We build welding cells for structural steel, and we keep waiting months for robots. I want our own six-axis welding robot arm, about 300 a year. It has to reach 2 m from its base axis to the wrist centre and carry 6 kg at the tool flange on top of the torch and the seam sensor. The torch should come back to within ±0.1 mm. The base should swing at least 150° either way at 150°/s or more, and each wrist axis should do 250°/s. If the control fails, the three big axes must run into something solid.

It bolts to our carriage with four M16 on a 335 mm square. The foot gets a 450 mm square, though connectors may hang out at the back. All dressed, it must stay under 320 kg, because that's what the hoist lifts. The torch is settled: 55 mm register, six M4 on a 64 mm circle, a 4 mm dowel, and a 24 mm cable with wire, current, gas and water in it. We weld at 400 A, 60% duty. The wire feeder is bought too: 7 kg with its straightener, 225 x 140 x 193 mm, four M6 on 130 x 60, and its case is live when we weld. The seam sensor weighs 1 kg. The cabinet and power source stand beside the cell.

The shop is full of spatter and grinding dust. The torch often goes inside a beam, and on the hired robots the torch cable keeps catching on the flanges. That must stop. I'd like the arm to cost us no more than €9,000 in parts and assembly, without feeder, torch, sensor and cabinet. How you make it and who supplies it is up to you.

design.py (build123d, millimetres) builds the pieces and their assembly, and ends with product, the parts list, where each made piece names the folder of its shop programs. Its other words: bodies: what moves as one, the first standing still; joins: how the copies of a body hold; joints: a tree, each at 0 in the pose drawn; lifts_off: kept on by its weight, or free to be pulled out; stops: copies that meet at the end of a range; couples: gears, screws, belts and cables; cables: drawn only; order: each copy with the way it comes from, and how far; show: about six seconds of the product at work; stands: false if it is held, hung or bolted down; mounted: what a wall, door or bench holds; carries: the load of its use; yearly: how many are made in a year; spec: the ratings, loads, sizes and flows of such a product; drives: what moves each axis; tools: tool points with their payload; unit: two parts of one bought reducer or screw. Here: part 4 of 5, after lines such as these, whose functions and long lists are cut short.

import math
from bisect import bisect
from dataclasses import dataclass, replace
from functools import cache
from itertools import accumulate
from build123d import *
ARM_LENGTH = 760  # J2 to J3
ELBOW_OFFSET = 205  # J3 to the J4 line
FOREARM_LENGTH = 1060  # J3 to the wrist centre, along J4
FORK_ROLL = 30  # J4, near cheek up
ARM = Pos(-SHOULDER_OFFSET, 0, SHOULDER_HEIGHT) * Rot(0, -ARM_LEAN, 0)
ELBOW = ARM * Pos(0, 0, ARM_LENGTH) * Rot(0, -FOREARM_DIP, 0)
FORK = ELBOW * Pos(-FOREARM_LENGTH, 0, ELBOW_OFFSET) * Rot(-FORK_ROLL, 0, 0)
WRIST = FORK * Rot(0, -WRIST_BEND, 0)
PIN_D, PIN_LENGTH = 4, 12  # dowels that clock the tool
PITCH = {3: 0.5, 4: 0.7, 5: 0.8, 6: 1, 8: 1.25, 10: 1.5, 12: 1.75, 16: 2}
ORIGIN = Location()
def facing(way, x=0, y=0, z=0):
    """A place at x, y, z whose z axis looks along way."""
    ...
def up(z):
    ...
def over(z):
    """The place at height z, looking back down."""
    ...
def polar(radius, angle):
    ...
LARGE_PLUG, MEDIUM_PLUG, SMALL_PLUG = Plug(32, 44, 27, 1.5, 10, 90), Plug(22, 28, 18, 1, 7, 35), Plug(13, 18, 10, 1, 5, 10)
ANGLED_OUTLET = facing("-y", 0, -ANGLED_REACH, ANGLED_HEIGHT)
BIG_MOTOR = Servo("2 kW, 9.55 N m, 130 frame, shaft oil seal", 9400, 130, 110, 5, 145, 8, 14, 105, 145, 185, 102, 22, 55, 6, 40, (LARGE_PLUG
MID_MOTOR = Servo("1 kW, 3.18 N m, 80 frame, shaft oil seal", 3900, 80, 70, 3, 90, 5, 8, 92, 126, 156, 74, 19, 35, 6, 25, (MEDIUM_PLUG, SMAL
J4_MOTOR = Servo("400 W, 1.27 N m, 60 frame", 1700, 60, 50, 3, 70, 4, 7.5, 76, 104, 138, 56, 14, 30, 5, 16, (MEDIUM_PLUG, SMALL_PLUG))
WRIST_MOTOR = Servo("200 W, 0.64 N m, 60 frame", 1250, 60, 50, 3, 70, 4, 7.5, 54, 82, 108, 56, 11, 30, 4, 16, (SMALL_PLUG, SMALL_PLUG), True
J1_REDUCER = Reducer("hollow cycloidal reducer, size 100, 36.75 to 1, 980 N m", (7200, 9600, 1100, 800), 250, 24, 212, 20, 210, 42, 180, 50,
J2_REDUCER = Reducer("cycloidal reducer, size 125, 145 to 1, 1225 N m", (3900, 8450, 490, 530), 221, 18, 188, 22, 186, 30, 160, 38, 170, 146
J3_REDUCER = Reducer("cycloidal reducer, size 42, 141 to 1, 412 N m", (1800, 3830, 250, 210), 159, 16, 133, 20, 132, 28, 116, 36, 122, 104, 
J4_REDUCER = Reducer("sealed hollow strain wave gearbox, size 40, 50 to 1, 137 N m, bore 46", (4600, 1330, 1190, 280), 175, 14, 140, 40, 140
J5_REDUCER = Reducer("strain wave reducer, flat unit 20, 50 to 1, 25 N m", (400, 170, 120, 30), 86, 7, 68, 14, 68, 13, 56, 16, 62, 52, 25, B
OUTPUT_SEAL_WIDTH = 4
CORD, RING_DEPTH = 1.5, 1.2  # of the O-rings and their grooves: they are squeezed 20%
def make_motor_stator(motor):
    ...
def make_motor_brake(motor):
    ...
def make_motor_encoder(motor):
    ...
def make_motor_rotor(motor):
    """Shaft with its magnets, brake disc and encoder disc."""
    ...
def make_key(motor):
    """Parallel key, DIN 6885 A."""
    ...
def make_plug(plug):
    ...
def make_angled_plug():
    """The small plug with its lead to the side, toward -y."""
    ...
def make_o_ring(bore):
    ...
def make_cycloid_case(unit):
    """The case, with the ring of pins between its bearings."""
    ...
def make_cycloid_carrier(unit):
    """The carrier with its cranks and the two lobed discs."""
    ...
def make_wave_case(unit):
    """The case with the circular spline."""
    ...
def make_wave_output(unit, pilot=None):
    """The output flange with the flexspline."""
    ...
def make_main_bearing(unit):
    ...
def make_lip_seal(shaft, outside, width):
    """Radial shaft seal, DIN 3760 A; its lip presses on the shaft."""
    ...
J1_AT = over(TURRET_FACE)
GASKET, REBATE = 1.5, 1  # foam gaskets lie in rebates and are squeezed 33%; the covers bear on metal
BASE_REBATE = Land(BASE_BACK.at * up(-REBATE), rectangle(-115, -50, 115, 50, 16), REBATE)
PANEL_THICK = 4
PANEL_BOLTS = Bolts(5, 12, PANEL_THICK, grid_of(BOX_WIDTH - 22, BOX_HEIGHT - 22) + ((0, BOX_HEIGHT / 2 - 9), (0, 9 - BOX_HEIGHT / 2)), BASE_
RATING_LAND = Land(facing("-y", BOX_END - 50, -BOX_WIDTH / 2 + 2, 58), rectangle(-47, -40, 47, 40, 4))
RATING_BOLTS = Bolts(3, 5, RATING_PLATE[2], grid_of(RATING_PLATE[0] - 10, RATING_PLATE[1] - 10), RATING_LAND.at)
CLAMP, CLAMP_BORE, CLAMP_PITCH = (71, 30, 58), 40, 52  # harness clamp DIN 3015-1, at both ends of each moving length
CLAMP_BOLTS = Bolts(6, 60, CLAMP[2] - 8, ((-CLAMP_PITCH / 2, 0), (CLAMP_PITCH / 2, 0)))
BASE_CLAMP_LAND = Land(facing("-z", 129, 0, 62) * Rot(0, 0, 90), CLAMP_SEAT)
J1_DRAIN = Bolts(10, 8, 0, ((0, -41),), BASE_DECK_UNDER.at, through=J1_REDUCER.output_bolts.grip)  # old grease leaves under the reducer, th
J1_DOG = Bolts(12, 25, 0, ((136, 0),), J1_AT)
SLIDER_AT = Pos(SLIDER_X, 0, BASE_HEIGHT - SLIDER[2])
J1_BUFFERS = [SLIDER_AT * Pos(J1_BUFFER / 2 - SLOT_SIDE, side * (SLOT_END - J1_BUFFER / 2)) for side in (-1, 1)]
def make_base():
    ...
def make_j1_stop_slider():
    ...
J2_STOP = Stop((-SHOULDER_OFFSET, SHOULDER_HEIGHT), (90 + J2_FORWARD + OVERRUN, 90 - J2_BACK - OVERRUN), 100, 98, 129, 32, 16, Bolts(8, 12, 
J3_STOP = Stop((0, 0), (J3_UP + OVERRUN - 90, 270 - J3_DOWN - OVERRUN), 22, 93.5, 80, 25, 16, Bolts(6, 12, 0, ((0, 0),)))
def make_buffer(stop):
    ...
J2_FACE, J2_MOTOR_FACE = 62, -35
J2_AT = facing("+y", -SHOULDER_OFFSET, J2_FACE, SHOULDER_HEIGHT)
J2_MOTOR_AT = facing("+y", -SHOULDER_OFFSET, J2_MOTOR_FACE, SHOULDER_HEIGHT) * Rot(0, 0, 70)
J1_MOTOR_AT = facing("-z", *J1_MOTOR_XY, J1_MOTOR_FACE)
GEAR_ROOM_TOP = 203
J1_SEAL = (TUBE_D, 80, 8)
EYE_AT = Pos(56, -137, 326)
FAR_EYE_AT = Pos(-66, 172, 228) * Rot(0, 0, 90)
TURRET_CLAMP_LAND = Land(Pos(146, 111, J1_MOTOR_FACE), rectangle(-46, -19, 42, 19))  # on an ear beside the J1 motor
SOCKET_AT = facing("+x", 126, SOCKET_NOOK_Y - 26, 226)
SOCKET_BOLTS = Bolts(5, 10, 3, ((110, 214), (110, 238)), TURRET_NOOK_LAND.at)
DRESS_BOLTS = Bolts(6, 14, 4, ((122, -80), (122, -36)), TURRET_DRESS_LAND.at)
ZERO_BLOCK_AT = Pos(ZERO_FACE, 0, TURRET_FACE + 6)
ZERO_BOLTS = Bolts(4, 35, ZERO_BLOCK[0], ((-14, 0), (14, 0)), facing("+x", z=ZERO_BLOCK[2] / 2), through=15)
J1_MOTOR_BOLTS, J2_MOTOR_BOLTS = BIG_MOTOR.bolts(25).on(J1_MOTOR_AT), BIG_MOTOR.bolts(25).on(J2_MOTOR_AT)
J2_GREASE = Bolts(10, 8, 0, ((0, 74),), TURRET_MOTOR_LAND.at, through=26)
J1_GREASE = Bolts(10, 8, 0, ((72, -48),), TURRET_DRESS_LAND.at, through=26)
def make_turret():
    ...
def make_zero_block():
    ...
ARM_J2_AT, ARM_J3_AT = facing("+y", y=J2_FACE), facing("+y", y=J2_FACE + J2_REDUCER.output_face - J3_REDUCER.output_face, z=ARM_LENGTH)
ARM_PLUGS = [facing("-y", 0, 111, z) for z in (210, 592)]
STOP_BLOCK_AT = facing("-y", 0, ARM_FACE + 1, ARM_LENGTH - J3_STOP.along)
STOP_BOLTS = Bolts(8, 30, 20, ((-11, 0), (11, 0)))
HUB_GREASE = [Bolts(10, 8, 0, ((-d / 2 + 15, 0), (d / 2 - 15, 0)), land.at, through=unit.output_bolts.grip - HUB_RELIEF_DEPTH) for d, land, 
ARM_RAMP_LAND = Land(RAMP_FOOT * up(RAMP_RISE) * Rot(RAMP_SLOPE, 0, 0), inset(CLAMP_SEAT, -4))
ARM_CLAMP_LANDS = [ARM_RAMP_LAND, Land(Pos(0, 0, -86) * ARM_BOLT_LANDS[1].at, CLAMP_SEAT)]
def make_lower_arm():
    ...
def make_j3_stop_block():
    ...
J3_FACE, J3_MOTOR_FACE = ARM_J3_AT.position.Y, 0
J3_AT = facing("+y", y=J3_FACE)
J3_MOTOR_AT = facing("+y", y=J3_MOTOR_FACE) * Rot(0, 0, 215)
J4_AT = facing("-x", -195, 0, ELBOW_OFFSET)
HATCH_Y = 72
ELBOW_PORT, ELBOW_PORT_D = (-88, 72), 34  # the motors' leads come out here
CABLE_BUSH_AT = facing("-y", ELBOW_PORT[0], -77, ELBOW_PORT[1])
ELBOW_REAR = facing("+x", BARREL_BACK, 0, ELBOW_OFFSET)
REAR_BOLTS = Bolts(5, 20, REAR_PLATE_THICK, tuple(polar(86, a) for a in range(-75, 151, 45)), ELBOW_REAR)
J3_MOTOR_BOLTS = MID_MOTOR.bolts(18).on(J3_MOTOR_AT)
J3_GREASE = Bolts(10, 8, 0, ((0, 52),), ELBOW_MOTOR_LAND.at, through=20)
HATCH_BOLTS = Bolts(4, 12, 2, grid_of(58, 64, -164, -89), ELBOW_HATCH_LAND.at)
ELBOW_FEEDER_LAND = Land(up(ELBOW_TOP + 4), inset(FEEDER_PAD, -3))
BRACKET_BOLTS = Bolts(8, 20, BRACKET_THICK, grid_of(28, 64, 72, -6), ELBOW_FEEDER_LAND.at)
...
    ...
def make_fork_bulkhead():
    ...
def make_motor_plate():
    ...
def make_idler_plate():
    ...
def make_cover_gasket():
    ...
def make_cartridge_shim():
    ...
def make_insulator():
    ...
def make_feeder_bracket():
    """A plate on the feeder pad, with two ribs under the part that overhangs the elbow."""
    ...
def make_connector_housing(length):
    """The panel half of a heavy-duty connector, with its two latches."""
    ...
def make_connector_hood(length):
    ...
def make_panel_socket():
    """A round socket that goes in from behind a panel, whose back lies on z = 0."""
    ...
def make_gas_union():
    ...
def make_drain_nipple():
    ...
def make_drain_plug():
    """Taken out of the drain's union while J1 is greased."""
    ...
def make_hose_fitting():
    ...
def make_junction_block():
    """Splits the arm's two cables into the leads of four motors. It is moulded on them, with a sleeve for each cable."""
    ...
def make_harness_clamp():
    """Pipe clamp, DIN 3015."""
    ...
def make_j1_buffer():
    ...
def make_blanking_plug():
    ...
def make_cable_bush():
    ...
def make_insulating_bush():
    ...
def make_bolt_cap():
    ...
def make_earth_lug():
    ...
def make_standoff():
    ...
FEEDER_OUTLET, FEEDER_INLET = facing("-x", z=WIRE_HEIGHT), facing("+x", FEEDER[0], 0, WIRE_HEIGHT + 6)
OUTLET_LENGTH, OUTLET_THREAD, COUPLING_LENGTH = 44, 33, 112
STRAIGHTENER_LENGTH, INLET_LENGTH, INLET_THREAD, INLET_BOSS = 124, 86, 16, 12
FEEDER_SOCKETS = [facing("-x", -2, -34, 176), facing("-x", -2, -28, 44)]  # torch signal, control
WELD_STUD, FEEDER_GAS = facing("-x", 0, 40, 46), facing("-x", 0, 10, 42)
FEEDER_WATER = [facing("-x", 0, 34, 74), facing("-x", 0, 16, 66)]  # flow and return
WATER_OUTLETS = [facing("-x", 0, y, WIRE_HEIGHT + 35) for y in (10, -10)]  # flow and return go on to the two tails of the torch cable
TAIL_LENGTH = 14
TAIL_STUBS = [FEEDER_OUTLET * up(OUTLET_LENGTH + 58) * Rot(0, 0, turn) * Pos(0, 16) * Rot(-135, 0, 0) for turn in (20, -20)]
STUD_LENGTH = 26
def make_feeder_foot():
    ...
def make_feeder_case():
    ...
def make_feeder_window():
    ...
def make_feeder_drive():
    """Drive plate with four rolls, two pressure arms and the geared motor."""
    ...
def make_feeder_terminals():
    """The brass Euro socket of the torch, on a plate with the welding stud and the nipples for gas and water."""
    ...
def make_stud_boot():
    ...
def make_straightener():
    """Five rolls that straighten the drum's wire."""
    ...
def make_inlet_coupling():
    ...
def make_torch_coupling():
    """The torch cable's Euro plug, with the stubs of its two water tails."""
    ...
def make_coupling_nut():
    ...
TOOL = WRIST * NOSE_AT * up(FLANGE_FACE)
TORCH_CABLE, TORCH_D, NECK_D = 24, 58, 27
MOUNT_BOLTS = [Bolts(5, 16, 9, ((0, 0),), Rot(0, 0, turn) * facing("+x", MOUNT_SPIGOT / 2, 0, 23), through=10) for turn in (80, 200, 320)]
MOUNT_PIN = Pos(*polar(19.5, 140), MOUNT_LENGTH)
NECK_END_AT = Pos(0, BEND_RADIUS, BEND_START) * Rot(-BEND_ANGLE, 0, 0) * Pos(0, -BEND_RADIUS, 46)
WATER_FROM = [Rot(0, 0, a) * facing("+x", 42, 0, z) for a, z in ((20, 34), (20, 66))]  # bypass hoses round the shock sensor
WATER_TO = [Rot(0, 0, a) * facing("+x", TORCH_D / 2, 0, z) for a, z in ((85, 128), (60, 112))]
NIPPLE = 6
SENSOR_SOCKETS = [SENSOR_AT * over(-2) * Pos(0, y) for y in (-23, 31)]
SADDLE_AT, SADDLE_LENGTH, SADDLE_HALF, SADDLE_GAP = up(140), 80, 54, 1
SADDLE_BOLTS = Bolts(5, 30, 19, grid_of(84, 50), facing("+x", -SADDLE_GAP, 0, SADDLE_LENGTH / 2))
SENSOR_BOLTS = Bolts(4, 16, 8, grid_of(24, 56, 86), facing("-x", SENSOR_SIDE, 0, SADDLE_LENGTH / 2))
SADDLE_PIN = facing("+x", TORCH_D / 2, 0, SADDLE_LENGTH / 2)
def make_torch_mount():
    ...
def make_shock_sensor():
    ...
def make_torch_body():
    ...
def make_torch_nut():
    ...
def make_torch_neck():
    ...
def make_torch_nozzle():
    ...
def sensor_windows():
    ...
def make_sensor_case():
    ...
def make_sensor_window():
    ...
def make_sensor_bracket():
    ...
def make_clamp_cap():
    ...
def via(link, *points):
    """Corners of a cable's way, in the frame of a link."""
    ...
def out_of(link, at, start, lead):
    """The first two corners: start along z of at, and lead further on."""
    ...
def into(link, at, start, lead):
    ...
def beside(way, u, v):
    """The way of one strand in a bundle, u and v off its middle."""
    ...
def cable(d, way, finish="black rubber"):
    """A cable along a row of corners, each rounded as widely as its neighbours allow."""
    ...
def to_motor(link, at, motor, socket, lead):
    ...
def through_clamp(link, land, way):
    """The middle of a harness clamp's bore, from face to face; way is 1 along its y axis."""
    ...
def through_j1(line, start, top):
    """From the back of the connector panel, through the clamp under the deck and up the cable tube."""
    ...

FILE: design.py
# The bundle hangs in a wide, free bow from the turret's clamp to the ramp in the lower arm. It leaves the arm on the J3 axis, so that this joint only twists it, and crosses the arm's plane to the elbow's clamp where the arm never comes.
LOOP_X, _, LOOP_Z = (TURRET_CLAMP_LAND.at * up(CLAMP[2] / 2)).position
_, CROSSING_Y, CROSSING_Z = (ELBOW_CLAMP_LAND.at * up(CLAMP[2] / 2)).position
CROSSING_X = -86
LOOP_END = ARM_RAMP_LAND.at * facing("+y", z=CLAMP[2] / 2)
J2_LOOP = through_clamp("turret", TURRET_CLAMP_LAND, 1)[1:] + via("turret", (LOOP_X, 190, LOOP_Z), (90, 440, 230), (-170, 390, 330)) + into("arm", LOOP_END, CLAMP[1] / 2, 70)
J3_LOOP = through_clamp("arm", ARM_CLAMP_LANDS[1], -1)[1:] + via("arm", (0, 149, ARM_LENGTH), (0, 220, ARM_LENGTH)) + via("elbow", (0, 330, 0), (CROSSING_X, 330, CROSSING_Z), (CROSSING_X, 236, CROSSING_Z))
BUNDLE = via("turret", (LOOP_X, 30, LOOP_Z)) + J2_LOOP + out_of("arm", LOOP_END * over(0), CLAMP[1] / 2, 30) + via("arm", (0, 153, 330), (0, 149, 480)) + J3_LOOP + via("elbow", (CROSSING_X, CROSSING_Y, CROSSING_Z)) + through_clamp("elbow", ELBOW_CLAMP_LAND, -1)
ELBOW_LOOM = via("elbow", (HATCH_CENTRE[0], HATCH_Y - JUNCTION[2], -HATCH_CENTRE[1]), (HATCH_CENTRE[0], 20, -HATCH_CENTRE[1] - 4), (ELBOW_PORT[0], -28, ELBOW_PORT[1]), (ELBOW_PORT[0], -150, ELBOW_PORT[1]))
FLOOR_END = 640


def up_the_arm(u, v):
    """A strand of the bundle, as far as the end of its sleeve."""
    return beside(BUNDLE, u, v)[:-3]


def to_feeder(u, v, at, start):
    """A strand of the bundle, through the elbow's clamp to the feeder."""
    strand = beside(BUNDLE, u, v)
    return strand + [("elbow", strand[-1][1] + Plane(ELBOW).x_dir * 20)] + into("elbow", FEEDER_AT * at, start, 20)


def from_hose(u, v, lead):
    return out_of("turret", HOSE_AT * over(0) * Pos(u, v), -7, lead)


def from_junction(angle):
    return beside(ELBOW_LOOM, *polar(9.5, angle))


def through_j4(angle):
    """Outside the liner, from the lead guide to the spigot ring, with a bow that lets the forearm roll."""
    (y, z), root = polar(LEAD_RADIUS, angle), polar(LEAD_RADIUS, angle - LEAD_TWIST)
    way = via("elbow", (LINER_BACK - FOREARM_LENGTH, y, ELBOW_OFFSET + z), (-270, y, ELBOW_OFFSET + z))
    return way + via("forearm", (705, *polar(36, angle + (FORK_ROLL - LEAD_TWIST) / 2)), (615, *root), (NECK_FRONT - 8, *root))


def to_wrist(strand, at, socket, lane):
    """From the junction block round the J4 motor, through J4, and over the J5 motor at y = lane to a wrist motor's plug, clear of the belts."""
    angle, rear = MOTOR_LEADS[strand], -36 - 7 * strand
    y, z = polar(LEAD_RADIUS, angle)
    way = from_junction(225 - 45 * strand) + via("elbow", (rear, -150, ELBOW_OFFSET + z), (rear, y, ELBOW_OFFSET + z)) + through_j4(angle)
    way += via("forearm", (528, *polar(LEAD_RADIUS + 1, angle - LEAD_TWIST)), (486, lane, 107)) + (via("forearm", (420, lane, 110)) if lane < 0 else [])
    return way + into("forearm", at * WRIST_MOTOR.sockets[socket] * ANGLED_OUTLET, 0, 39)


def sensor_lead(rear, angle):
    """From behind the lead guide to the tip of the fork."""
    (y, z), root = polar(LEAD_RADIUS, angle), angle - LEAD_TWIST
    way = via("elbow", (rear, y, ELBOW_OFFSET + z)) + through_j4(angle) + via("forearm", (545, *polar(LEAD_RADIUS, root)), (515, *polar(BULKHEAD_LEADS, root)))
    return way + via("forearm", (330, *polar(BULKHEAD_LEADS, root)), (240, 18 - root / 2.5, 4), (110, 12 - root / 2.5, 88))


def along_the_floor(at, start, d, y):
    return out_of("base", at, start, 4 * d) + via("base", (FLOOR_END - 110, y, d / 2 + 1), (FLOOR_END, y, d / 2 + 1))


def harness():
    x1, x2, hood = PANEL_FACE * Pos(POWER_X, 0), PANEL_FACE * Pos(SIGNAL_X, 0), HOOD_HEIGHT + 24
    junction = [HATCH_AT * Pos(x, y) for x, y in JUNCTION_SLEEVES]
    feeder_socket, gas, drain = (PANEL_FACE * Pos(*xy) for xy in (FEEDER_SOCKET_XY, GAS_XY, DRAIN_XY))
    torch_start = OUTLET_LENGTH + COUPLING_LENGTH
    return [
        # J1 motor: power with brake, encoder
        cable(10, through_j1(0, (POWER_X, 30), 310) + via("turret", (185, 24, 316)) + to_motor("turret", J1_MOTOR_AT, BIG_MOTOR, 0, 40)),
        cable(6, through_j1(1, (SIGNAL_X, 22), 330) + via("turret", (135, 30, 336)) + to_motor("turret", J1_MOTOR_AT, BIG_MOTOR, 1, 24)),
        # J2 motor
        cable(10, through_j1(2, (POWER_X, -30), 253) + via("turret", (-92, -5, 252), (-138, 38, 290)) + to_motor("turret", J2_MOTOR_AT, BIG_MOTOR, 0, 58)),
        cable(6, through_j1(3, (SIGNAL_X, -22), 262) + via("turret", (-88, -15, 262), (-125, 24, 300)) + to_motor("turret", J2_MOTOR_AT, BIG_MOTOR, 1, 84)),
        # J3 to J6, as far as the junction block
        cable(13, through_j1(4, (POWER_X, 0), 272) + up_the_arm(7, 6.5) + via("elbow", (CROSSING_X - 10, 205, CROSSING_Z + 3)) + into("elbow", junction[0], SLEEVE_LENGTH, 36)),
        cable(11, through_j1(5, (SIGNAL_X, 0), 259) + up_the_arm(6.5, -6) + via("elbow", (CROSSING_X - 4, 205, CROSSING_Z - 8)) + into("elbow", junction[1], SLEEVE_LENGTH, 36)),
        # J3 and J4 motors
        cable(8, from_junction(-45)[:-1] + to_motor("elbow", J3_MOTOR_AT, MID_MOTOR, 0, 42)),
        cable(6, beside(ELBOW_LOOM, 0, 0)[:-1] + to_motor("elbow", J3_MOTOR_AT, MID_MOTOR, 1, 56)),
        cable(7, from_junction(0) + to_motor("elbow", J4_MOTOR_AT, J4_MOTOR, 0, 42)),
        cable(6, from_junction(45) + to_motor("elbow", J4_MOTOR_AT, J4_MOTOR, 1, 60)),
        # J5 and J6 motors
        cable(5, to_wrist(0, J5_MOTOR_AT, 1, 12)),
        cable(6, to_wrist(1, J5_MOTOR_AT, 0, 2)),
        cable(6, to_wrist(2, J6_MOTOR_AT, 0, -10)),
        cable(5, to_wrist(3, J6_MOTOR_AT, 1, -20)),
        # encoder battery
        cable(3, out_of("base", BOARD_AT * Pos(*BOARD_SOCKET), BOARD_THICK + 7, 11) + via("base", (310, -14, 102), (280, -40, 102), (270, -88, 96), (306, -88, 92)), "red rubber"),
        # earth, from X1 to the panel, which is bolted to the base
        cable(4, out_of("base", EARTH_AT * facing("+x", z=LUG[3] / 2), LUG[2] - LUG[0] / 2, 18) + via("base", (274, -63, 57), (274, -50, 91), (306, -50, 91)), "#7fae2e rubber"),
        # wire feeder: control and shielding gas from the panel; welding current, and cooling water both ways, from the hose at the turret
        cable(8, through_j1(6, FEEDER_SOCKET_XY, 304) + to_feeder(15.8, -1, FEEDER_SOCKETS[1], LARGE_PLUG.length)),
        cable(8, through_j1(7, GAS_XY, 247) + to_feeder(0, -14.5, FEEDER_GAS, STUD_LENGTH)),
        cable(16, from_hose(0, 0, 104) + via("turret", (LOOP_X - 8, 54, LOOP_Z - 3)) + to_feeder(-8, -3, WELD_STUD, STUD_LENGTH)[1:]),
        *(cable(6, from_hose(side * 4.5, -10.5, 104) + via("turret", (LOOP_X + u, 54, LOOP_Z + v)) + to_feeder(u, v, at, STUD_LENGTH)[1:]) for side, (u, v), at in zip((1, -1), ((-11, 9.5), (-3.5, 12)), FEEDER_WATER)),
        # torch: wire, current, gas and water in one cable, its sleeve, the water tails at the feeder, and the water hoses round the shock sensor
        cable(TORCH_CABLE, out_of("elbow", FEEDER_AT * FEEDER_OUTLET, torch_start - 14, 28) + via("elbow", (-92, 0, ELBOW_OFFSET), (-330, 0, ELBOW_OFFSET)) + via("forearm", (214, 0, 0), (122, 0, 66)) + via("wrist", (75, 0, 0)) + via("flange", (0, 0, 60))),
        cable(42, via("forearm", (486, 0, 0), (214, 0, 0), (150, 0, 46))),
        *(cable(6, out_of("elbow", FEEDER_AT * start, STUD_LENGTH, 48) + into("elbow", FEEDER_AT * end, TAIL_LENGTH, 0)[:1]) for start, end in zip(WATER_OUTLETS, TAIL_STUBS)),
        *(cable(8, out_of("flange", start, NIPPLE, 30) + via("flange", bend) + into("flange", end, NIPPLE, 30), "light grey rubber") for start, bend, end in zip(WATER_FROM, ((40, 76, 70), (62, 62, 92)), WATER_TO)),
        # seam sensor: data from the turret's socket, supply and trigger from the feeder
        cable(6, out_of("turret", SOCKET_AT * over(0), 15, 25) + via("turret", (86, -95, 231), (80, -20, 240)) + up_the_arm(3, 16) + via("elbow", (CROSSING_X - 9, 110, CROSSING_Z + 14), (-56, 70, 205)) + sensor_lead(-56, SENSOR_LEADS[0]) + via("forearm", (-70, 0, 62), (-140, -40, -20), (-108, -62, -112), (-10, -70, -84)) + via("flange", (84, 6, -6)) + into("flange", SENSOR_SOCKETS[0], SMALL_PLUG.length, 50), "#3c5058 rubber"),
        cable(6, out_of("elbow", FEEDER_AT * FEEDER_SOCKETS[0], LARGE_PLUG.length, 60) + via("elbow", (-50, -26, 296), (-180, 10, 330), (-140, 130, 280), (-62, 70, 240)) + sensor_lead(-62, SENSOR_LEADS[1]) + via("forearm", (-84, -10, 80), (-186, -40, -50), (-140, -60, -166), (-16, -70, -128)) + via("flange", (80, -14, -18)) + into("flange", SENSOR_SOCKETS[1], SMALL_PLUG.length, 78), "#3c5058 rubber"),
        # slit sleeves that keep spatter off both loops
        cable(CLAMP_BORE + 2, J2_LOOP),
        cable(CLAMP_BORE + 2, J3_LOOP),
        # grease drain of J1
        cable(8, out_of("base", J1_DRAIN.mouths[0], DRAIN_NIPPLE, 32) + via("base", (130, 80, 26)) + into("base", drain * over(0), 14, 60), "light grey rubber"),
        # conduit from the wire drum, which stands by the robot and is left out; it ends on the floor
        cable(12, out_of("elbow", FEEDER_AT * FEEDER_INLET, STRAIGHTENER_LENGTH + INLET_LENGTH, 48) + via("elbow", (545, 0, 50), (440, 0, -220), (362, 0, -480)) + via("base", (330, 0, 800), (470, 110, 7), (FLOOR_END, 120, 7)), "#2f5f86 rubber"),
        # to the controller and the welding source
        cable(20, along_the_floor(x1, hood, 12, -20)),
        cable(15, along_the_floor(x2, hood, 10, -75)),
        cable(10, along_the_floor(feeder_socket, 3 + LARGE_PLUG.length, 14, 80)),
        cable(8, along_the_floor(gas, 22, 14, 50)),
        cable(HOSE_D, out_of("turret", HOSE_AT, 10, 20) + out_of("turret", HOSE_AT, 96, 0)[:1] + via("base", (336, -58, 160), (430, -40, 112), (FLOOR_END, 10, 104))),
        cable(10, out_of("turret", SOCKET_AT, 5 + LARGE_PLUG.length, 50) + via("base", (330, -170, 120), (420, -150, 6), (FLOOR_END, -120, 6))),
    ]


# ---------------------------------------------------------------- where the pieces stand
J3_REDUCER_AT, J4_REDUCER_AT, J5_REDUCER_AT = ELBOW * J3_AT, ELBOW * J4_AT, WRIST * J5_AT
BIG_MOTORS = [J1_MOTOR_AT, J2_MOTOR_AT]
BIG_ROTORS = [J1_ROTOR_AT, J2_MOTOR_AT]
WRIST_MOTORS = [FORK * J5_MOTOR_AT, FORK * J6_MOTOR_AT]
WRIST_ROTORS = [FORK * J5_ROTOR_AT, FORK * J6_ROTOR_AT]
WRIST_PULLEYS = [FORK * J5_DRIVE.driver, FORK * J6_FIRST_DRIVE.driver * over(0)]
MOTOR_PLATES = [ELBOW * J4_PLATE_AT, *WRIST_MOTORS]
MITRES = [CROSS_AT, WRIST * PINION_MITRE_AT]
CONNECTORS = [PANEL_FACE * Pos(x, 0) for x, _ in CONNECTOR_SIZES]
CLAMPS = [*(ARM * land.at for land in ARM_CLAMP_LANDS), BASE_CLAMP_LAND.at, TURRET_CLAMP_LAND.at, ELBOW * ELBOW_CLAMP_LAND.at]
PANEL_SOCKETS = [PANEL_AT * Pos(*FEEDER_SOCKET_XY), SOCKET_AT * up(-SOCKET_BRACKET.thickness)]
GAS_UNION_AT, DRAIN_UNION_AT = PANEL_FACE * Pos(*GAS_XY), PANEL_FACE * Pos(*DRAIN_XY)
FEEDER_PLACE = ELBOW * FEEDER_AT
COUPLING_AT = FEEDER_PLACE * FEEDER_OUTLET * up(OUTLET_LENGTH - 14)
COVERS = {side: FORK * on_cheek(side, y=CHEEK_OUT) for side in (-1, 1)}
STUB_AT = FORK * IDLER_AT * up(PLATE_THICK)
SUPPORT_AT = WRIST * facing("+y", y=EAR_OUT - SUPPORT_BEARING[2])
PINION_BEARING_AT = WRIST * J6_PINION_AT * up(PINION_BEARINGS[1])
SMALL_BEARINGS = [WRIST * J6_PINION_AT * up(PINION_BEARINGS[0]), *(CROSS_AT * up(z) for z in CROSS_BEARINGS), *(STUB_AT * up(STUB_SHOULDER + z) for z in (0, BEARING_PITCH))]
SPACERS = [WRIST * J6_PINION_AT * up(MITRE_BACK), *(at * up(SMALL_BEARING[2]) for at in (SMALL_BEARINGS[0], *SMALL_BEARINGS[1::2]))]

LARGE_PLUGS = [*(at * BIG_MOTOR.sockets[0] for at in BIG_MOTORS), *(at * up(PANEL_THICK + 3) for at in PANEL_SOCKETS), *(FEEDER_PLACE * at for at in FEEDER_SOCKETS)]
MEDIUM_PLUGS = [*(at * BIG_MOTOR.sockets[1] for at in BIG_MOTORS), ELBOW * J3_MOTOR_AT * MID_MOTOR.sockets[0], ELBOW * J4_MOTOR_AT * J4_MOTOR.sockets[0]]
SMALL_PLUGS = [ELBOW * J3_MOTOR_AT * MID_MOTOR.sockets[1], ELBOW * J4_MOTOR_AT * J4_MOTOR.sockets[1], *(TOOL * at for at in SENSOR_SOCKETS)]
ANGLED_PLUGS = [at * socket for at in WRIST_MOTORS for socket in WRIST_MOTOR.sockets]
GREASE_PLUGS = [*J1_GREASE.mouths, *J2_GREASE.mouths, *(mouth for ports in HUB_GREASE for mouth in ports.on(ARM).mouths), *J3_GREASE.on(ELBOW).mouths]
PULLEY_SCREWS = [pulley_set_screw(belt, motor).on(at).at * up(-0.5) for belt, motor, at in ((J4_DRIVE, J4_MOTOR, ELBOW * J4_DRIVE.driver), *((J5_DRIVE, WRIST_MOTOR, at) for at in WRIST_PULLEYS))]
SPRING_PINS = [*(at * MITRE_PIN for at in MITRES), CROSS_AT * CROSS_PINS[1]]
WRIST_PLUGS = [WRIST * port.at * up(-1) for port in WRIST_GREASE]
TOOL_PINS = [TOOL * at * up(-PIN_LENGTH / 2) for at in (TOOL_PIN, MOUNT_PIN, SADDLE_AT * SADDLE_PIN)]

SCREWS = {  # the body that carries them, and their groups; all cap screws are class 12.9, and they and the set screws go in with threadlocker
    "J1 output bolt": ("base", [J1_REDUCER.output_bolts.on(J1_AT)]),
    "Panel screw": ("base", [PANEL_BOLTS]),
    "Connector screw": ("base", [bolts.on(at) for bolts, at in zip(CONNECTOR_BOLTS.values(), CONNECTORS)]),
    "Battery screw": ("base", [BATTERY_BOLTS.on(PANEL_FACE * Pos(BATTERY_X, 0))]),
    "Earth screw": ("base", [EARTH_BOLT.on(PANEL_AT)]),
    "Board screw": ("base", [BOARD_BOLTS.on(BOARD_AT)]),
    "Rating plate screw": ("base", [RATING_BOLTS]),
    "Base clamp screw": ("base", [CLAMP_BOLTS.on(CLAMPS[2])]),
    "J1 stop dog": ("turret", [J1_DOG]),
    "Turret clamp screw": ("turret", [CLAMP_BOLTS.on(CLAMPS[3])]),
    "J1 case bolt": ("turret", [J1_REDUCER.case_bolts.on(J1_AT)]),
    "J2 case bolt": ("turret", [J2_REDUCER.case_bolts.on(J2_AT)]),
    "J1 motor bolt": ("turret", [J1_MOTOR_BOLTS]),
    "J2 motor bolt": ("turret", [J2_MOTOR_BOLTS]),
    "Zero block screw": ("turret", [ZERO_BOLTS.on(ZERO_BLOCK_AT)]),
    "Hose bracket screw": ("turret", [DRESS_BOLTS]),
    "Socket bracket screw": ("turret", [SOCKET_BOLTS]),
    "Centre gear screw": ("J1 input", [CENTRE_BOLTS.on(CENTRE_GEAR_AT)]),
    "J1 end screw": ("J1 rotor", [J1_END_SCREW.on(J1_ROTOR_AT)]),
    "J2 end screw": ("J2 rotor", [BIG_MOTOR.end_screw(25, GEAR_SCREW_GRIP).on(J2_MOTOR_AT)]),
    "J2 output bolt": ("arm", [J2_REDUCER.output_bolts.on(ARM * ARM_J2_AT)]),
    "J3 output bolt": ("arm", [J3_REDUCER.output_bolts.on(ARM * ARM_J3_AT)]),
    "Stop block screw": ("arm", [STOP_BOLTS.on(ARM * STOP_BLOCK_AT)]),
    "Clamp screw": ("arm", [CLAMP_BOLTS.on(at) for at in CLAMPS[:2]]),
    "Elbow clamp screw": ("elbow", [CLAMP_BOLTS.on(CLAMPS[4])]),
    "J3 case bolt": ("elbow", [J3_REDUCER.case_bolts.on(J3_REDUCER_AT)]),
    "J3 motor bolt": ("elbow", [J3_MOTOR_BOLTS.on(ELBOW)]),
    "J3 end screw": ("J3 rotor", [MID_MOTOR.end_screw(25, GEAR_SCREW_GRIP).on(ELBOW * J3_MOTOR_AT)]),
    "J4 case bolt": ("elbow", [J4_REDUCER.case_bolts.on(J4_REDUCER_AT)]),
    "J4 pulley screw": ("J4 input", [J4_PULLEY_BOLTS.on(ELBOW * J4_PULLEY_AT)]),
    "Rear plate screw": ("elbow", [REAR_BOLTS.on(ELBOW)]),
    "Belt cover screw": ("elbow", [BELT_COVER_BOLTS.on(ELBOW)]),
    "Guard screw": ("elbow", [GUARD_BOLTS.on(ELBOW * GUARD_AT)]),
    "J4 motor screw": ("elbow", [SMALL_MOTOR_BOLTS.on(ELBOW * J4_MOTOR_AT)]),
    "J4 plate screw": ("elbow", [J4_PLATE_BOLTS.on(ELBOW)]),
    "Hatch screw": ("elbow", [HATCH_BOLTS.on(ELBOW)]),
    "Junction screw": ("elbow", [JUNCTION_BOLTS.on(ELBOW * HATCH_AT)]),
    "Bracket bolt": ("elbow", [BRACKET_BOLTS.on(ELBOW)]),
    "Feeder bolt": ("elbow", [FEEDER_BOLTS.on(FEEDER_PLACE)]),
    "J4 output bolt": ("forearm", [HUB_BOLTS.on(FORK * HUB_AT)]),
    "Neck bolt": ("forearm", [NECK_BOLTS.on(FORK)]),
    "Root bolt": ("forearm", [ROOT_BOLTS.on(FORK)]),
    "J5 motor screw": ("forearm", [SMALL_MOTOR_BOLTS.on(WRIST_MOTORS[0])]),
    "J6 motor screw": ("forearm", [SMALL_MOTOR_BOLTS.on(WRIST_MOTORS[1])]),
    "J5 plate screw": ("forearm", [PLATE_BOLTS.on(WRIST_MOTORS[0])]),
    "J6 plate screw": ("forearm", [PLATE_BOLTS.on(FORK * at) for at in (J6_MOTOR_AT, IDLER_AT)]),
    "J5 cap screw": ("forearm", [CAP_BOLTS.on(FORK * on_cheek(-1))]),
    "Cartridge screw": ("forearm", [CAP_BOLTS.on(FORK * on_cheek(1))]),
    "J5 output bolt": ("forearm", [J5_CAP_BOLTS.on(FORK * on_cheek(-1))]),
    "Near cover screw": ("forearm", [COVER_BOLTS[-1].on(FORK)]),
    "Far cover screw": ("forearm", [COVER_BOLTS[1].on(FORK)]),
    "J5 pulley screw": ("J5 input", [J5_PULLEY_BOLTS.on(FORK * J5_PULLEY_AT)]),
    "J5 case bolt": ("wrist", [J5_REDUCER.case_bolts.on(J5_REDUCER_AT)]),
    "Nose screw": ("wrist", [NOSE_BOLTS.on(WRIST)]),
    "Ring gear screw": ("flange", [RING_BOLTS.on(WRIST * NOSE_AT)]),
    "Tool screw": ("flange", [TOOL_BOLTS.on(WRIST * NOSE_AT)]),
    "Mount screw": ("flange", [bolts.on(TOOL) for bolts in MOUNT_BOLTS]),
    "Saddle screw": ("flange", [SADDLE_BOLTS.on(TOOL * SADDLE_AT)]),
    "Sensor screw": ("flange", [SENSOR_BOLTS.on(TOOL * SADDLE_AT)]),
}


def screws(name):
    return [head * make_cap_screw(bolts.size, bolts.length) for bolts in SCREWS[name][1] for head in bolts.heads]


def at_each(places, piece):
    return [place * piece for place in places]


def o_ring(at, unit, k):
    return at * unit.ring_seats[k] * up(RING_DEPTH / 2) * make_o_ring(unit.rings[k])


def output_seal(at, unit):
    """Flush with the case, its open side toward the grease."""
    return at * up(unit.body_top - OUTPUT_SEAL_WIDTH) * make_lip_seal(unit.output, unit.race, OUTPUT_SEAL_WIDTH)


if __name__ == "__main__":
    assembly = Compound(children=[
        ORIGIN * make_base(),  # Base-1
        ORIGIN * make_turret(),  # Turret-1
        ARM * make_lower_arm(),  # Lower arm-1
        ELBOW * make_elbow_housing(),  # Elbow housing-1
        FORK * make_forearm_neck(),  # Forearm neck-1
        FORK * make_fork(),  # Fork-1
        COVERS[-1] * make_near_cover(),  # Near cover-1
        COVERS[1] * make_far_cover(),  # Far cover-1
        WRIST * make_wrist_body(),  # Wrist body-1
        PANEL_AT * make_connector_panel(),  # Connector panel-1
        BASE_REBATE.at * make_panel_gasket(),  # Panel gasket-1
        EARTH_AT * make_earth_lug(),  # Earth lug-1
        PANEL_FACE * Pos(BATTERY_X, 0) * make_battery_cover(),  # Battery cover-1
        BOARD_AT * make_battery_board(),  # Battery board-1
        *at_each([PANEL_FACE * Pos(BATTERY_X + x, y) * over(0) for x, y in BOARD_BOLTS.points], make_standoff()),  # Standoff
        CONNECTORS[0] * make_connector_housing(POWER_LENGTH),  # Connector housing-1
        CONNECTORS[0] * make_connector_hood(POWER_LENGTH),  # Connector hood-1
        CONNECTORS[1] * make_connector_housing(SIGNAL_LENGTH),  # Signal housing-1
        CONNECTORS[1] * make_connector_hood(SIGNAL_LENGTH),  # Signal hood-1
        *at_each(PANEL_SOCKETS, make_panel_socket()),  # Panel socket
        *at_each([PANEL_SOCKETS[0] * up(PANEL_THICK), SOCKET_AT], make_lock_nut(LARGE_PLUG.thread, 3)),  # Socket nut
        *at_each([GAS_UNION_AT, DRAIN_UNION_AT], make_gas_union()),  # Gas union
        *at_each([at * over(-PANEL_THICK) for at in (GAS_UNION_AT, DRAIN_UNION_AT)], make_lock_nut(GAS_THREAD, 5)),  # Gas union nut
        DRAIN_UNION_AT * make_drain_plug(),  # Drain plug-1
        J1_DRAIN.mouths[0] * make_drain_nipple(),  # Drain nipple-1
        SLIDER_AT * make_j1_stop_slider(),  # J1 stop slider-1
        *at_each(J1_BUFFERS, make_j1_buffer()),  # J1 buffer
        RATING_LAND.at * make_rating_plate(),  # Rating plate-1
        TUBE_AT * make_cable_tube(),  # Cable tube-1
        J1_AT * make_cycloid_case(J1_REDUCER),  # J1 reducer case-1
        J1_AT * make_cycloid_carrier(J1_REDUCER),  # J1 reducer carrier-1
        *at_each([J1_AT * up(z) for z in J1_REDUCER.bearings], make_main_bearing(J1_REDUCER)),  # J1 main bearing
        output_seal(J1_AT, J1_REDUCER),  # J1 output seal-1
        CENTRE_GEAR_AT * make_j1_input(),  # J1 reducer input-1
        o_ring(J1_AT, J1_REDUCER, 0),  # J1 case ring-1
        o_ring(J1_AT, J1_REDUCER, 1),  # J1 output ring-1
        CENTRE_GEAR_AT * make_centre_gear(),  # Centre gear-1
        J1_ROTOR_AT * BIG_MOTOR.shoulder * make_j1_pinion(),  # J1 pinion-1
        J1_ROTOR_AT * BIG_MOTOR.shoulder * up(J1_PINION.end) * make_end_washer(),  # End washer-1
        up(GEAR_ROOM_TOP) * make_lip_seal(*J1_SEAL),  # Tube seal-1
        TUBE_CAP_AT * make_tube_cap(),  # Tube cap-1
        *at_each(BIG_MOTORS, make_motor_stator(BIG_MOTOR)),  # Large motor stator
        *at_each(BIG_MOTORS, make_motor_brake(BIG_MOTOR)),  # Large motor brake
        *at_each(BIG_MOTORS, make_motor_encoder(BIG_MOTOR)),  # Large motor encoder
        *at_each(BIG_ROTORS, make_motor_rotor(BIG_MOTOR)),  # Large motor rotor
        *at_each([at * BIG_MOTOR.key_seat for at in BIG_ROTORS], make_key(BIG_MOTOR)),  # Large motor key
        *at_each([at * up(RING_DEPTH / 2) for at in BIG_MOTORS], make_o_ring(BIG_MOTOR.pilot)),  # Large motor ring
        ZERO_BLOCK_AT * make_zero_block(),  # Zero block-1
        *at_each([EYE_AT, FAR_EYE_AT], make_eye_bolt()),  # Lifting eye
        HOSE_BRACKET_AT * make_hose_bracket(),  # Hose bracket-1
        HOSE_AT * make_hose_fitting(),  # Hose fitting-1
        HOSE_AT * over(-HOSE_BRACKET.thickness) * make_lock_nut(HOSE_THREAD, 6),  # Hose fitting nut-1
        SOCKET_BRACKET_AT * make_socket_bracket(),  # Socket bracket-1
        J2_AT * make_cycloid_case(J2_REDUCER),  # J2 reducer case-1
        ARM * ARM_J2_AT * make_cycloid_carrier(J2_REDUCER),  # J2 reducer carrier-1
        *at_each([J2_AT * up(z) for z in J2_REDUCER.bearings], make_main_bearing(J2_REDUCER)),  # J2 main bearing
        output_seal(J2_AT, J2_REDUCER),  # J2 output seal-1
        J2_MOTOR_AT * make_input_gear(J2_REDUCER, BIG_MOTOR, J2_FACE - J2_MOTOR_FACE),  # J2 reducer input-1
        o_ring(J2_AT, J2_REDUCER, 0),  # J2 case ring-1
        o_ring(J2_AT, J2_REDUCER, 1),  # J2 output ring-1
        *at_each(J2_STOP.seats, make_buffer(J2_STOP)),  # Bumper
        *at_each([ELBOW * seat for seat in J3_STOP.seats], make_buffer(J3_STOP)),  # J3 bumper
        ARM * STOP_BLOCK_AT * make_j3_stop_block(),  # J3 stop block-1
        *at_each([ARM * at for at in ARM_PLUGS], make_blanking_plug()),  # Blanking plug
        *at_each(CLAMPS, make_harness_clamp()),  # Harness clamp
        J3_REDUCER_AT * make_cycloid_case(J3_REDUCER),  # J3 reducer case-1
        ARM * ARM_J3_AT * make_cycloid_carrier(J3_REDUCER),  # J3 reducer carrier-1
        *at_each([J3_REDUCER_AT * up(z) for z in J3_REDUCER.bearings], make_main_bearing(J3_REDUCER)),  # J3 main bearing
        output_seal(J3_REDUCER_AT, J3_REDUCER),  # J3 output seal-1
        ELBOW * J3_MOTOR_AT * make_input_gear(J3_REDUCER, MID_MOTOR, J3_FACE - J3_MOTOR_FACE),  # J3 reducer input-1
        o_ring(J3_REDUCER_AT, J3_REDUCER, 0),  # J3 case ring-1
        o_ring(J3_REDUCER_AT, J3_REDUCER, 1),  # J3 output ring-1
        ELBOW * J3_MOTOR_AT * make_motor_stator(MID_MOTOR),  # J3 motor stator-1
        ELBOW * J3_MOTOR_AT * make_motor_brake(MID_MOTOR),  # J3 motor brake-1
        ELBOW * J3_MOTOR_AT * make_motor_encoder(MID_MOTOR),  # J3 motor encoder-1
        ELBOW * J3_MOTOR_AT * make_motor_rotor(MID_MOTOR),  # J3 motor rotor-1
        ELBOW * J3_MOTOR_AT * MID_MOTOR.key_seat * make_key(MID_MOTOR),  # J3 motor key-1
        ELBOW * J3_MOTOR_AT * up(RING_DEPTH / 2) * make_o_ring(MID_MOTOR.pilot),  # J3 motor ring-1
        *at_each(GREASE_PLUGS, make_grease_plug(J2_GREASE)),  # Grease plug
        J4_REDUCER_AT * make_wave_case(J4_REDUCER),  # J4 reducer case-1
        FORK * HUB_BOLTS.on(HUB_AT).at * up(-J4_REDUCER.output_face) * make_wave_output(J4_REDUCER),  # J4 reducer output-1
        J4_REDUCER_AT * up(J4_REDUCER.bearings[0]) * make_main_bearing(J4_REDUCER),  # J4 main bearing-1
        output_seal(J4_REDUCER_AT, J4_REDUCER),  # J4 output seal-1
        ELBOW * J4_PULLEY_AT * make_j4_input(),  # J4 reducer input-1
        ELBOW * J4_PULLEY_AT * make_j4_pulley(),  # J4 pulley-1
        ELBOW * J4_DRIVE.at * make_belt(J4_DRIVE),  # J4 belt-1
        ELBOW * J4_DRIVE.driver * make_motor_pulley(J4_DRIVE, J4_MOTOR),  # J4 motor pulley-1
        ELBOW * J4_MOTOR_AT * make_motor_stator(J4_MOTOR),  # J4 motor stator-1
        ELBOW * J4_MOTOR_AT * make_motor_brake(J4_MOTOR),  # J4 motor brake-1
        ELBOW * J4_MOTOR_AT * make_motor_encoder(J4_MOTOR),  # J4 motor encoder-1
        ELBOW * J4_ROTOR_AT * make_motor_rotor(J4_MOTOR),  # J4 motor rotor-1
        ELBOW * J4_ROTOR_AT * J4_MOTOR.key_seat * make_key(J4_MOTOR),  # J4 motor key-1
        *at_each(MOTOR_PLATES, make_motor_plate()),  # Motor plate
        ELBOW * ELBOW_REAR * make_rear_plate(),  # Rear plate-1
        ELBOW * BELT_COVER_AT * make_belt_cover(),  # Belt cover-1
        ELBOW * GUARD_AT * make_guard_tube(),  # Guard tube-1
        ELBOW * LEAD_GUIDE_AT * make_lead_guide(),  # Lead guide-1
        ELBOW * CABLE_BUSH_AT * make_cable_bush(),  # Cable bush-1
        ELBOW * HATCH_AT * make_hatch(),  # Hatch-1
        ELBOW * HATCH_AT * make_junction_block(),  # Junction block-1
        FORK * HUB_AT * make_j4_hub(),  # J4 hub-1
        FORK * facing("+x", NECK_FRONT) * make_spigot_ring(),  # Spigot ring-1
        FORK * facing("+x", LINER_FRONT) * make_cable_liner(),  # Cable liner-1
        FORK * BULKHEAD_AT * make_fork_bulkhead(),  # Fork bulkhead-1
        FORK * ROOT_DOWEL * up(-ROOT_DOWEL_DEPTH) * make_dowel(ROOT_DOWEL_D, 16),  # Root dowel-1
        *at_each([COVERS[-1] * up(-REBATE), COVERS[1] * over(GASKET - REBATE)], make_cover_gasket()),  # Cover gasket
        *at_each(WRIST_MOTORS, make_motor_stator(WRIST_MOTOR)),  # Wrist motor stator
        *at_each(WRIST_MOTORS, make_motor_brake(WRIST_MOTOR)),  # Wrist motor brake
        *at_each(WRIST_MOTORS, make_motor_encoder(WRIST_MOTOR)),  # Wrist motor encoder
        *at_each(WRIST_ROTORS, make_motor_rotor(WRIST_MOTOR)),  # Wrist motor rotor
        *at_each([at * WRIST_MOTOR.key_seat for at in WRIST_ROTORS], make_key(WRIST_MOTOR)),  # Wrist motor key
        *at_each(WRIST_PULLEYS, make_motor_pulley(J5_DRIVE, WRIST_MOTOR)),  # Wrist motor pulley
        *at_each(PULLEY_SCREWS, make_set_screw(5)),  # Pulley set screw
        FORK * J5_DRIVE.at * make_belt(J5_DRIVE),  # J5 belt-1
        FORK * J5_PULLEY_AT * make_j5_pulley(),  # J5 pulley-1
        FORK * on_cheek(-1) * make_j5_cap(),  # J5 cap-1
        J5_REDUCER_AT * make_wave_case(J5_REDUCER),  # J5 reducer case-1
        FORK * J5_AT * make_wave_output(J5_REDUCER, J5_PILOT),  # J5 reducer output-1
        J5_REDUCER_AT * up(J5_REDUCER.bearings[0]) * make_main_bearing(J5_REDUCER),  # J5 main bearing-1
        output_seal(J5_REDUCER_AT, J5_REDUCER),  # J5 output seal-1
        FORK * J5_PULLEY_AT * make_j5_input(),  # J5 reducer input-1
        SUPPORT_AT * make_bearing_ring(SUPPORT_BEARING, False),  # Support bearing inner ring-1
        SUPPORT_AT * make_bearing_ring(SUPPORT_BEARING, True),  # Support bearing outer ring-1
        FORK * J6_FIRST_DRIVE.at * make_belt(J6_FIRST_DRIVE),  # J6 first belt-1
        FORK * J6_SECOND_DRIVE.at * make_belt(J6_SECOND_DRIVE),  # J6 second belt-1
        FORK * IDLER_AT * make_idler_plate(),  # Idler plate-1

        STUB_AT * make_idler_stub(),  # Idler stub-1
        FORK * IDLER_PULLEY_AT * make_idler(),  # Idler-1
        STUB_AT * up(CLIP_AT) * make_e_clip(),  # Idler clip-1
        *at_each(SMALL_BEARINGS, make_bearing_ring(SMALL_BEARING, False)),  # Small bearing inner ring
        *at_each(SMALL_BEARINGS, make_bearing_ring(SMALL_BEARING, True)),  # Small bearing outer ring
        *at_each(SPACERS, make_spacer()),  # Spacer
        FORK * on_cheek(1) * make_j6_cartridge(),  # J6 cartridge-1
        FORK * on_cheek(1) * make_cartridge_shim(),  # Cartridge shim-1
        CROSS_AT * make_cross_shaft(),  # Cross shaft-1
        CROSS_AT * up(CUP_SEAT) * make_cup_pulley(),  # Cup pulley-1
        *at_each(MITRES, make_mitre_gear()),  # Mitre gear
        *at_each(SPRING_PINS, make_spring_pin()),  # Spring pin
        WRIST * J6_PINION_AT * make_j6_pinion(),  # J6 pinion-1
        PINION_BEARING_AT * make_bearing_ring(PINION_BEARING, False),  # Pinion bearing inner ring-1
        PINION_BEARING_AT * make_bearing_ring(PINION_BEARING, True),  # Pinion bearing outer ring-1
        PINION_BEARING_AT * up(PINION_BEARING[2]) * make_snap_ring(),  # Pinion circlip-1
        WRIST * WRIST_SEAL_SEAT.at * over(0) * make_lip_seal(*REAR_SEAL),  # Wrist seal-1
        *at_each(WRIST_PLUGS, make_grease_plug(WRIST_GREASE[0])),  # Wrist grease plug
        WRIST * NOSE_AT * make_ring_gear(),  # Ring gear-1
        WRIST * NOSE_AT * make_bearing_housing(),  # Bearing housing-1
        WRIST * NOSE_AT * make_bearing_cap(),  # Bearing cap-1
        WRIST * NOSE_AT * make_bearing_ring(J6_BEARING, False),  # J6 bearing inner ring-1
        WRIST * NOSE_AT * make_bearing_ring(J6_BEARING, True),  # J6 bearing outer ring-1
        WRIST * NOSE_AT * up(BEARING_CAP.end - J6_SEAL[2]) * make_lip_seal(*J6_SEAL),  # Flange seal-1
        WRIST * NOSE_AT * make_tool_flange(),  # Tool flange-1
        WRIST * NOSE_AT * make_wrist_bush(),  # Wrist bush-1
        *at_each(LARGE_PLUGS, make_plug(LARGE_PLUG)),  # Large plug
        *at_each(MEDIUM_PLUGS, make_plug(MEDIUM_PLUG)),  # Medium plug
        *at_each(SMALL_PLUGS, make_plug(SMALL_PLUG)),  # Small plug
        *at_each(ANGLED_PLUGS, make_angled_plug()),  # Angled plug
        ELBOW * ELBOW_FEEDER_LAND.at * make_feeder_bracket(),  # Feeder bracket-1
        FEEDER_PLACE * up(-INSULATOR.thickness) * make_insulator(),  # Insulator-1
        *at_each([head * over(0) for head in FEEDER_BOLTS.on(FEEDER_PLACE).heads], make_insulating_bush()),  # Insulating bush
        *at_each(FEEDER_BOLTS.on(FEEDER_PLACE).heads, make_bolt_cap()),  # Bolt cap
        FEEDER_PLACE * make_feeder_foot(),  # Feeder foot-1
        FEEDER_PLACE * make_feeder_case(),  # Feeder case-1
        FEEDER_PLACE * make_feeder_window(),  # Feeder window-1
        FEEDER_PLACE * make_feeder_drive(),  # Feeder drive-1
        FEEDER_PLACE * make_feeder_terminals(),  # Feeder terminals-1
        FEEDER_PLACE * WELD_STUD * make_stud_boot(),  # Stud boot-1
        FEEDER_PLACE * make_straightener(),  # Straightener-1
        FEEDER_PLACE * FEEDER_INLET * up(STRAIGHTENER_LENGTH) * make_inlet_coupling(),  # Straightener coupling-1
        COUPLING_AT * make_torch_coupling(),  # Torch coupling-1
        COUPLING_AT * make_coupling_nut(),  # Torch coupling nut-1
        TOOL * make_torch_mount(),  # Torch mount-1
        *at_each(TOOL_PINS, make_dowel(PIN_D, PIN_LENGTH)),  # Tool dowel
        TOOL * make_shock_sensor(),  # Shock sensor-1
        TOOL * make_torch_body(),  # Torch body-1
        TOOL * make_torch_nut(),  # Torch nut-1
        TOOL * make_torch_neck(),  # Torch neck-1
        TOOL * NECK_END_AT * make_torch_nozzle(),  # Torch nozzle-1
        TOOL * SADDLE_AT * make_sensor_bracket(),  # Sensor bracket-1
        TOOL * SADDLE_AT * make_clamp_cap(),  # Clamp cap-1
        TOOL * make_sensor_case(),  # Sensor case-1
        *at_each([TOOL * at for at in sensor_windows()], make_sensor_window()),  # Sensor window
        *screws("J1 output bolt"),  # J1 output bolt
        *screws("Panel screw"),  # Panel screw
        *screws("Connector screw"),  # Connector screw
        *screws("Battery screw"),  # Battery screw
        *screws("Earth screw"),  # Earth screw
        *screws("Board screw"),  # Board screw
        *screws("Rating plate screw"),  # Rating plate screw
        *screws("Base clamp screw"),  # Base clamp screw
        *screws("J1 stop dog"),  # J1 stop dog
        *screws("Turret clamp screw"),  # Turret clamp screw
        *screws("J1 case bolt"),  # J1 case bolt
        *screws("J2 case bolt"),  # J2 case bolt
        *screws("J1 motor bolt"),  # J1 motor bolt
        *screws("J2 motor bolt"),  # J2 motor bolt
        *screws("Zero block screw"),  # Zero block screw
        *screws("Hose bracket screw"),  # Hose bracket screw
        *screws("Socket bracket screw"),  # Socket bracket screw
        *screws("Centre gear screw"),  # Centre gear screw
        *screws("J1 end screw"),  # J1 end screw
        *screws("J2 end screw"),  # J2 end screw
        *screws("J2 output bolt"),  # J2 output bolt
        *screws("J3 output bolt"),  # J3 output bolt
        *screws("Stop block screw"),  # Stop block screw
        *screws("Clamp screw"),  # Clamp screw
        *screws("Elbow clamp screw"),  # Elbow clamp screw
        *screws("J3 case bolt"),  # J3 case bolt
        *screws("J3 motor bolt"),  # J3 motor bolt
        *screws("J3 end screw"),  # J3 end screw
        *screws("J4 case bolt"),  # J4 case bolt
        *screws("J4 pulley screw"),  # J4 pulley screw
        *screws("Rear plate screw"),  # Rear plate screw
        *screws("Belt cover screw"),  # Belt cover screw
        *screws("Guard screw"),  # Guard screw
        *screws("J4 motor screw"),  # J4 motor screw
        *screws("J4 plate screw"),  # J4 plate screw
        *screws("Hatch screw"),  # Hatch screw
        *screws("Junction screw"),  # Junction screw
        *screws("Bracket bolt"),  # Bracket bolt
        *screws("Feeder bolt"),  # Feeder bolt
        *screws("J4 output bolt"),  # J4 output bolt
        *screws("Neck bolt"),  # Neck bolt
        *screws("Root bolt"),  # Root bolt
        *screws("J5 motor screw"),  # J5 motor screw
        *screws("J6 motor screw"),  # J6 motor screw
        *screws("J5 plate screw"),  # J5 plate screw
        *screws("J6 plate screw"),  # J6 plate screw
        *screws("J5 cap screw"),  # J5 cap screw
        *screws("Cartridge screw"),  # Cartridge screw
        *screws("J5 output bolt"),  # J5 output bolt
        *screws("Near cover screw"),  # Near cover screw
        *screws("Far cover screw"),  # Far cover screw
        *screws("J5 pulley screw"),  # J5 pulley screw
        *screws("J5 case bolt"),  # J5 case bolt
        *screws("Nose screw"),  # Nose screw
        *screws("Ring gear screw"),  # Ring gear screw
        *screws("Tool screw"),  # Tool screw
        *screws("Mount screw"),  # Mount screw
        *screws("Saddle screw"),  # Saddle screw
        *screws("Sensor screw"),  # Sensor screw
    ])


# ---------------------------------------------------------------- the product
ORANGE, BLACK = "#ee5230 paint", "#1c1d20 paint"
IRON, CAST_ALUMINIUM, ALUMINIUM, STEEL, GEAR_STEEL = "ductile iron", "aluminium A356", "aluminium 6061-T6", "steel C45", "case-hardening steel 16MnCr5"
SHEET, PLATE = "steel DC01", "mild steel S235"
MADE = [
    (("Base", "Turret", "Lower arm"), IRON, ORANGE),
    (("Elbow housing", "Forearm neck", "Fork", "Near cover", "Far cover", "Wrist body"), CAST_ALUMINIUM, ORANGE),
    (("Centre gear", "J1 pinion", "J6 pinion", "Ring gear"), GEAR_STEEL, "steel"),
    (("Cable tube", "End washer", "Cross shaft", "Idler stub", "Spacer", "J6 cartridge", "J5 cap", "Bearing housing", "Bearing cap", "Wrist bush", "J1 stop slider", "J3 stop block"), STEEL, "blackened steel"),
    (("Tool flange",), "alloy steel 42CrMo4", "blackened steel"),
    (("J4 pulley", "J5 pulley", "Cup pulley", "Idler", "J4 hub", "Sensor bracket", "Clamp cap"), ALUMINIUM, "aluminium"),
    (("Guard tube", "Lead guide", "Spigot ring", "Insulator"), "acetal (POM)", "black plastic"),
    (("Connector panel", "Socket bracket", "Motor plate", "Idler plate"), PLATE, "zinc steel"),
    (("Hose bracket",), PLATE, BLACK),
    (("Zero block",), PLATE, ORANGE),
    (("Feeder bracket",), ALUMINIUM, BLACK),
    (("Battery cover",), SHEET, "zinc steel"),
    (("Hatch",), SHEET, ORANGE),
    (("Rear plate", "Belt cover"), ALUMINIUM, ORANGE),
    (("Rating plate", "Cartridge shim"), "brass C260", "brass"),
    (("Cable liner",), "stainless steel 304", "steel"),
    (("Tube cap", "Fork bulkhead"), "silicone", "black rubber"),
    (("Panel gasket", "Cover gasket"), "foam", "black rubber"),  # closed-cell sheet with an adhesive back
    (("Battery board",), "FR4", "green plastic"),
]


def bought(what, material, finish, grams, *threads):
    return {"bought": what, "material": material, "finish": finish, "grams": round(grams, 1)} | ({"threads": [one for group in threads for one in group]} if threads else {})


def thread(male, d, pitch, at, length):
    return [{"male": male, "d": d, "pitch": pitch, "from": list(at.position), "to": list((at * up(length)).position)}]


def socket_thread(at, plug):
    return thread(True, plug.thread, plug.pitch, at, plug.stub)


def motor_pieces(name, motor, finish=BLACK):
    what = f"AC servo motor {motor.name}, with 24 V brake and 23-bit absolute encoder"
    power, signal = (socket_thread(at, plug) for at, plug in zip(motor.sockets, motor.plugs))
    key = f"parallel key DIN6885 A {motor.key} x {motor.key} x {motor.key_length}, steel C45"
    return {
        f"{name} stator": bought(what, "steel", finish, 0.58 * motor.grams),
        f"{name} brake": bought(what, "steel", BLACK, 0.16 * motor.grams, *[power] * (not motor.rear_sockets)),
        f"{name} encoder": bought(what, "aluminium", BLACK, 0.04 * motor.grams, signal, *[power] * motor.rear_sockets),
        f"{name} rotor": bought(what, "steel", "steel", 0.22 * motor.grams, *[motor.end_screw(0, 0).threads] * (motor.shaft > 15)),
        f"{name} key": bought(key, STEEL, "steel", 0.0075 * motor.key ** 2 * motor.key_length),
    }


def reducer_pieces(joint, unit, output, input_bolts=None):
    case, flange, shaft, bearing = unit.grams
    return {
        f"{joint} reducer case": bought(unit.name, "steel", "blackened steel", case),
        f"{joint} reducer {output}": bought(unit.name, "steel", "steel", flange, unit.output_bolts.threads),
        f"{joint} reducer input": bought(unit.name, "steel", "steel", shaft, *([input_bolts.threads] if input_bolts else [])),
        f"{joint} main bearing": bought(unit.name, "bearing steel", "ground steel", bearing),
        f"{joint} output seal": bought(unit.name, "rubber NBR", "black rubber", bearing / 20),
    } | {f"{joint} {face} ring": {"bought": f"ORING {bore}x{CORD}"} for face, bore in zip(("case", "output"), unit.rings)}


def pulley_piece(belt, motor, grams):
    return bought(f"timing pulley HTD 5M, {belt.driving} teeth, {belt.width} mm belt, bore {motor.shaft}, keyway", "aluminium", "aluminium", grams, pulley_set_screw(belt, motor).threads)


def plug_piece(plug, what):
    return bought(f"keyed circular plug M{plug.thread}, {what}", "zinc alloy", "nickel" if plug is SMALL_PLUG else "#34363a paint", plug.grams, thread(False, plug.thread, plug.pitch, ORIGIN, plug.stub))


def buffer_piece(stop, grams):
    size = stop.stud.size
    return bought(f"stop buffer {stop.d} x {stop.height}, polyurethane 90 Shore A, on a stud M{size}", "rubber", "black rubber", grams, thread(True, size, PITCH[size], ORIGIN, -stop.stud.length))


def nut_piece(d, height, grams):
    return bought(f"lock nut M{d} x 1.5", "brass", "nickel", grams, thread(False, d, 1.5, ORIGIN, height))


def named(name, *numbers):
    return [f"{name}-{k}" for k in numbers]


def each(name, count):
    return named(name, *range(1, count + 1))


def one(*names):
    return [f"{name}-1" for name in names]


def screwed(name):
    return each(name, sum(len(bolts.points) for bolts in SCREWS[name][1]))


def motor_case(name, k=1):
    return [f"{name} {part}-{k}" for part in ("stator", "brake", "encoder")]


def motor_shaft(name, k=1):
    return [f"{name} {part}-{k}" for part in ("rotor", "key")]


def reducer_shell(joint, bearings):
    return one(f"{joint} reducer case", f"{joint} output seal") + each(f"{joint} main bearing", bearings)


def bearing_rings(k):
    return [f"Small bearing {ring} ring-{k}" for ring in ("inner", "outer")]


def way_of(at):
    return [round(v, 5) for v in Plane(at).z_dir]


def along(at, length):
    return [round(length * v, 3) for v in way_of(at)]


def hinge(name, on, moves, at, limits=None):
    return {"name": name, "type": "hinge", "on": on, "moves": moves, "at": [round(v, 3) for v in at.position], "axis": way_of(at)} | ({"range": list(limits)} if limits else {})


def put(copies, at=ORIGIN, travel=40):
    """One step of assembly: the copies come in against z of at."""
    return {"put": one(copies) if isinstance(copies, str) and copies[0] != "@" else [copies] if isinstance(copies, str) else copies, "from": way_of(at), "travel": travel}


def first(copies):
    return {"put": one(copies) if isinstance(copies, str) else copies}


def driven_in(name, extra=8):
    bolts = SCREWS[name][1][0]
    return put(screwed(name), bolts.at, bolts.length + extra)


def group(name, *steps):
    return {"group": name, "steps": list(steps)}


def wound(name):
    return {"put": one(name), "in_place": "wound"}


def motor_steps(name, k, motor, rotor_at):
    return first(motor_case(name, k) + motor_shaft(name, k)[:1]), put(motor_shaft(name, k)[1:], rotor_at * motor.key_seat, 12)


def plugged(name, places, *numbers):
    return [put(named(name, k), places[k - 1], 14) for k in numbers]


def back(at):
    return at * over(0)


FEEDER_NAME = "robot wire feeder, 4 rolls, 24 V 80 W, with gas valve"
STRAIGHTENER_NAME = "wire straightener, 5 rolls, with quick coupling for the conduit"
TORCH_NAME = "water-cooled MIG robot torch 500 A, 22 degrees, with shock sensor"
SENSOR_NAME = "laser seam sensor 405 nm, 24 V 10 W, IP65"
CONNECTOR_NAME = "heavy-duty connector size 16 B with earth, two modules of 3 x 40 A 690 V and 4 x 10 A, one of 20 x 16 A 500 V, housing with latches and hood"
SIGNAL_NAME = "heavy-duty connector size 10 B, screened insert 42 x 10 A, housing with latches and hood"
FEEDER_PARTS = one("Feeder foot", "Feeder case", "Feeder window", "Feeder drive", "Feeder terminals")
STRAIGHTENER_PARTS = one("Straightener", "Straightener coupling")
TORCH_PARTS = one("Shock sensor", "Torch body", "Torch nut", "Torch neck", "Torch nozzle")
SENSOR_PARTS = one("Sensor case") + each("Sensor window", 2)

PIECES = {name: {"folder": name.lower().replace(" ", "_"), "material": material, "finish": finish} for names, material, finish in MADE for name in names}
PIECES |= {name: {"bought": f"ISO4762 M{groups[0].size}x{groups[0].length}"} for name, (_, groups) in SCREWS.items()}
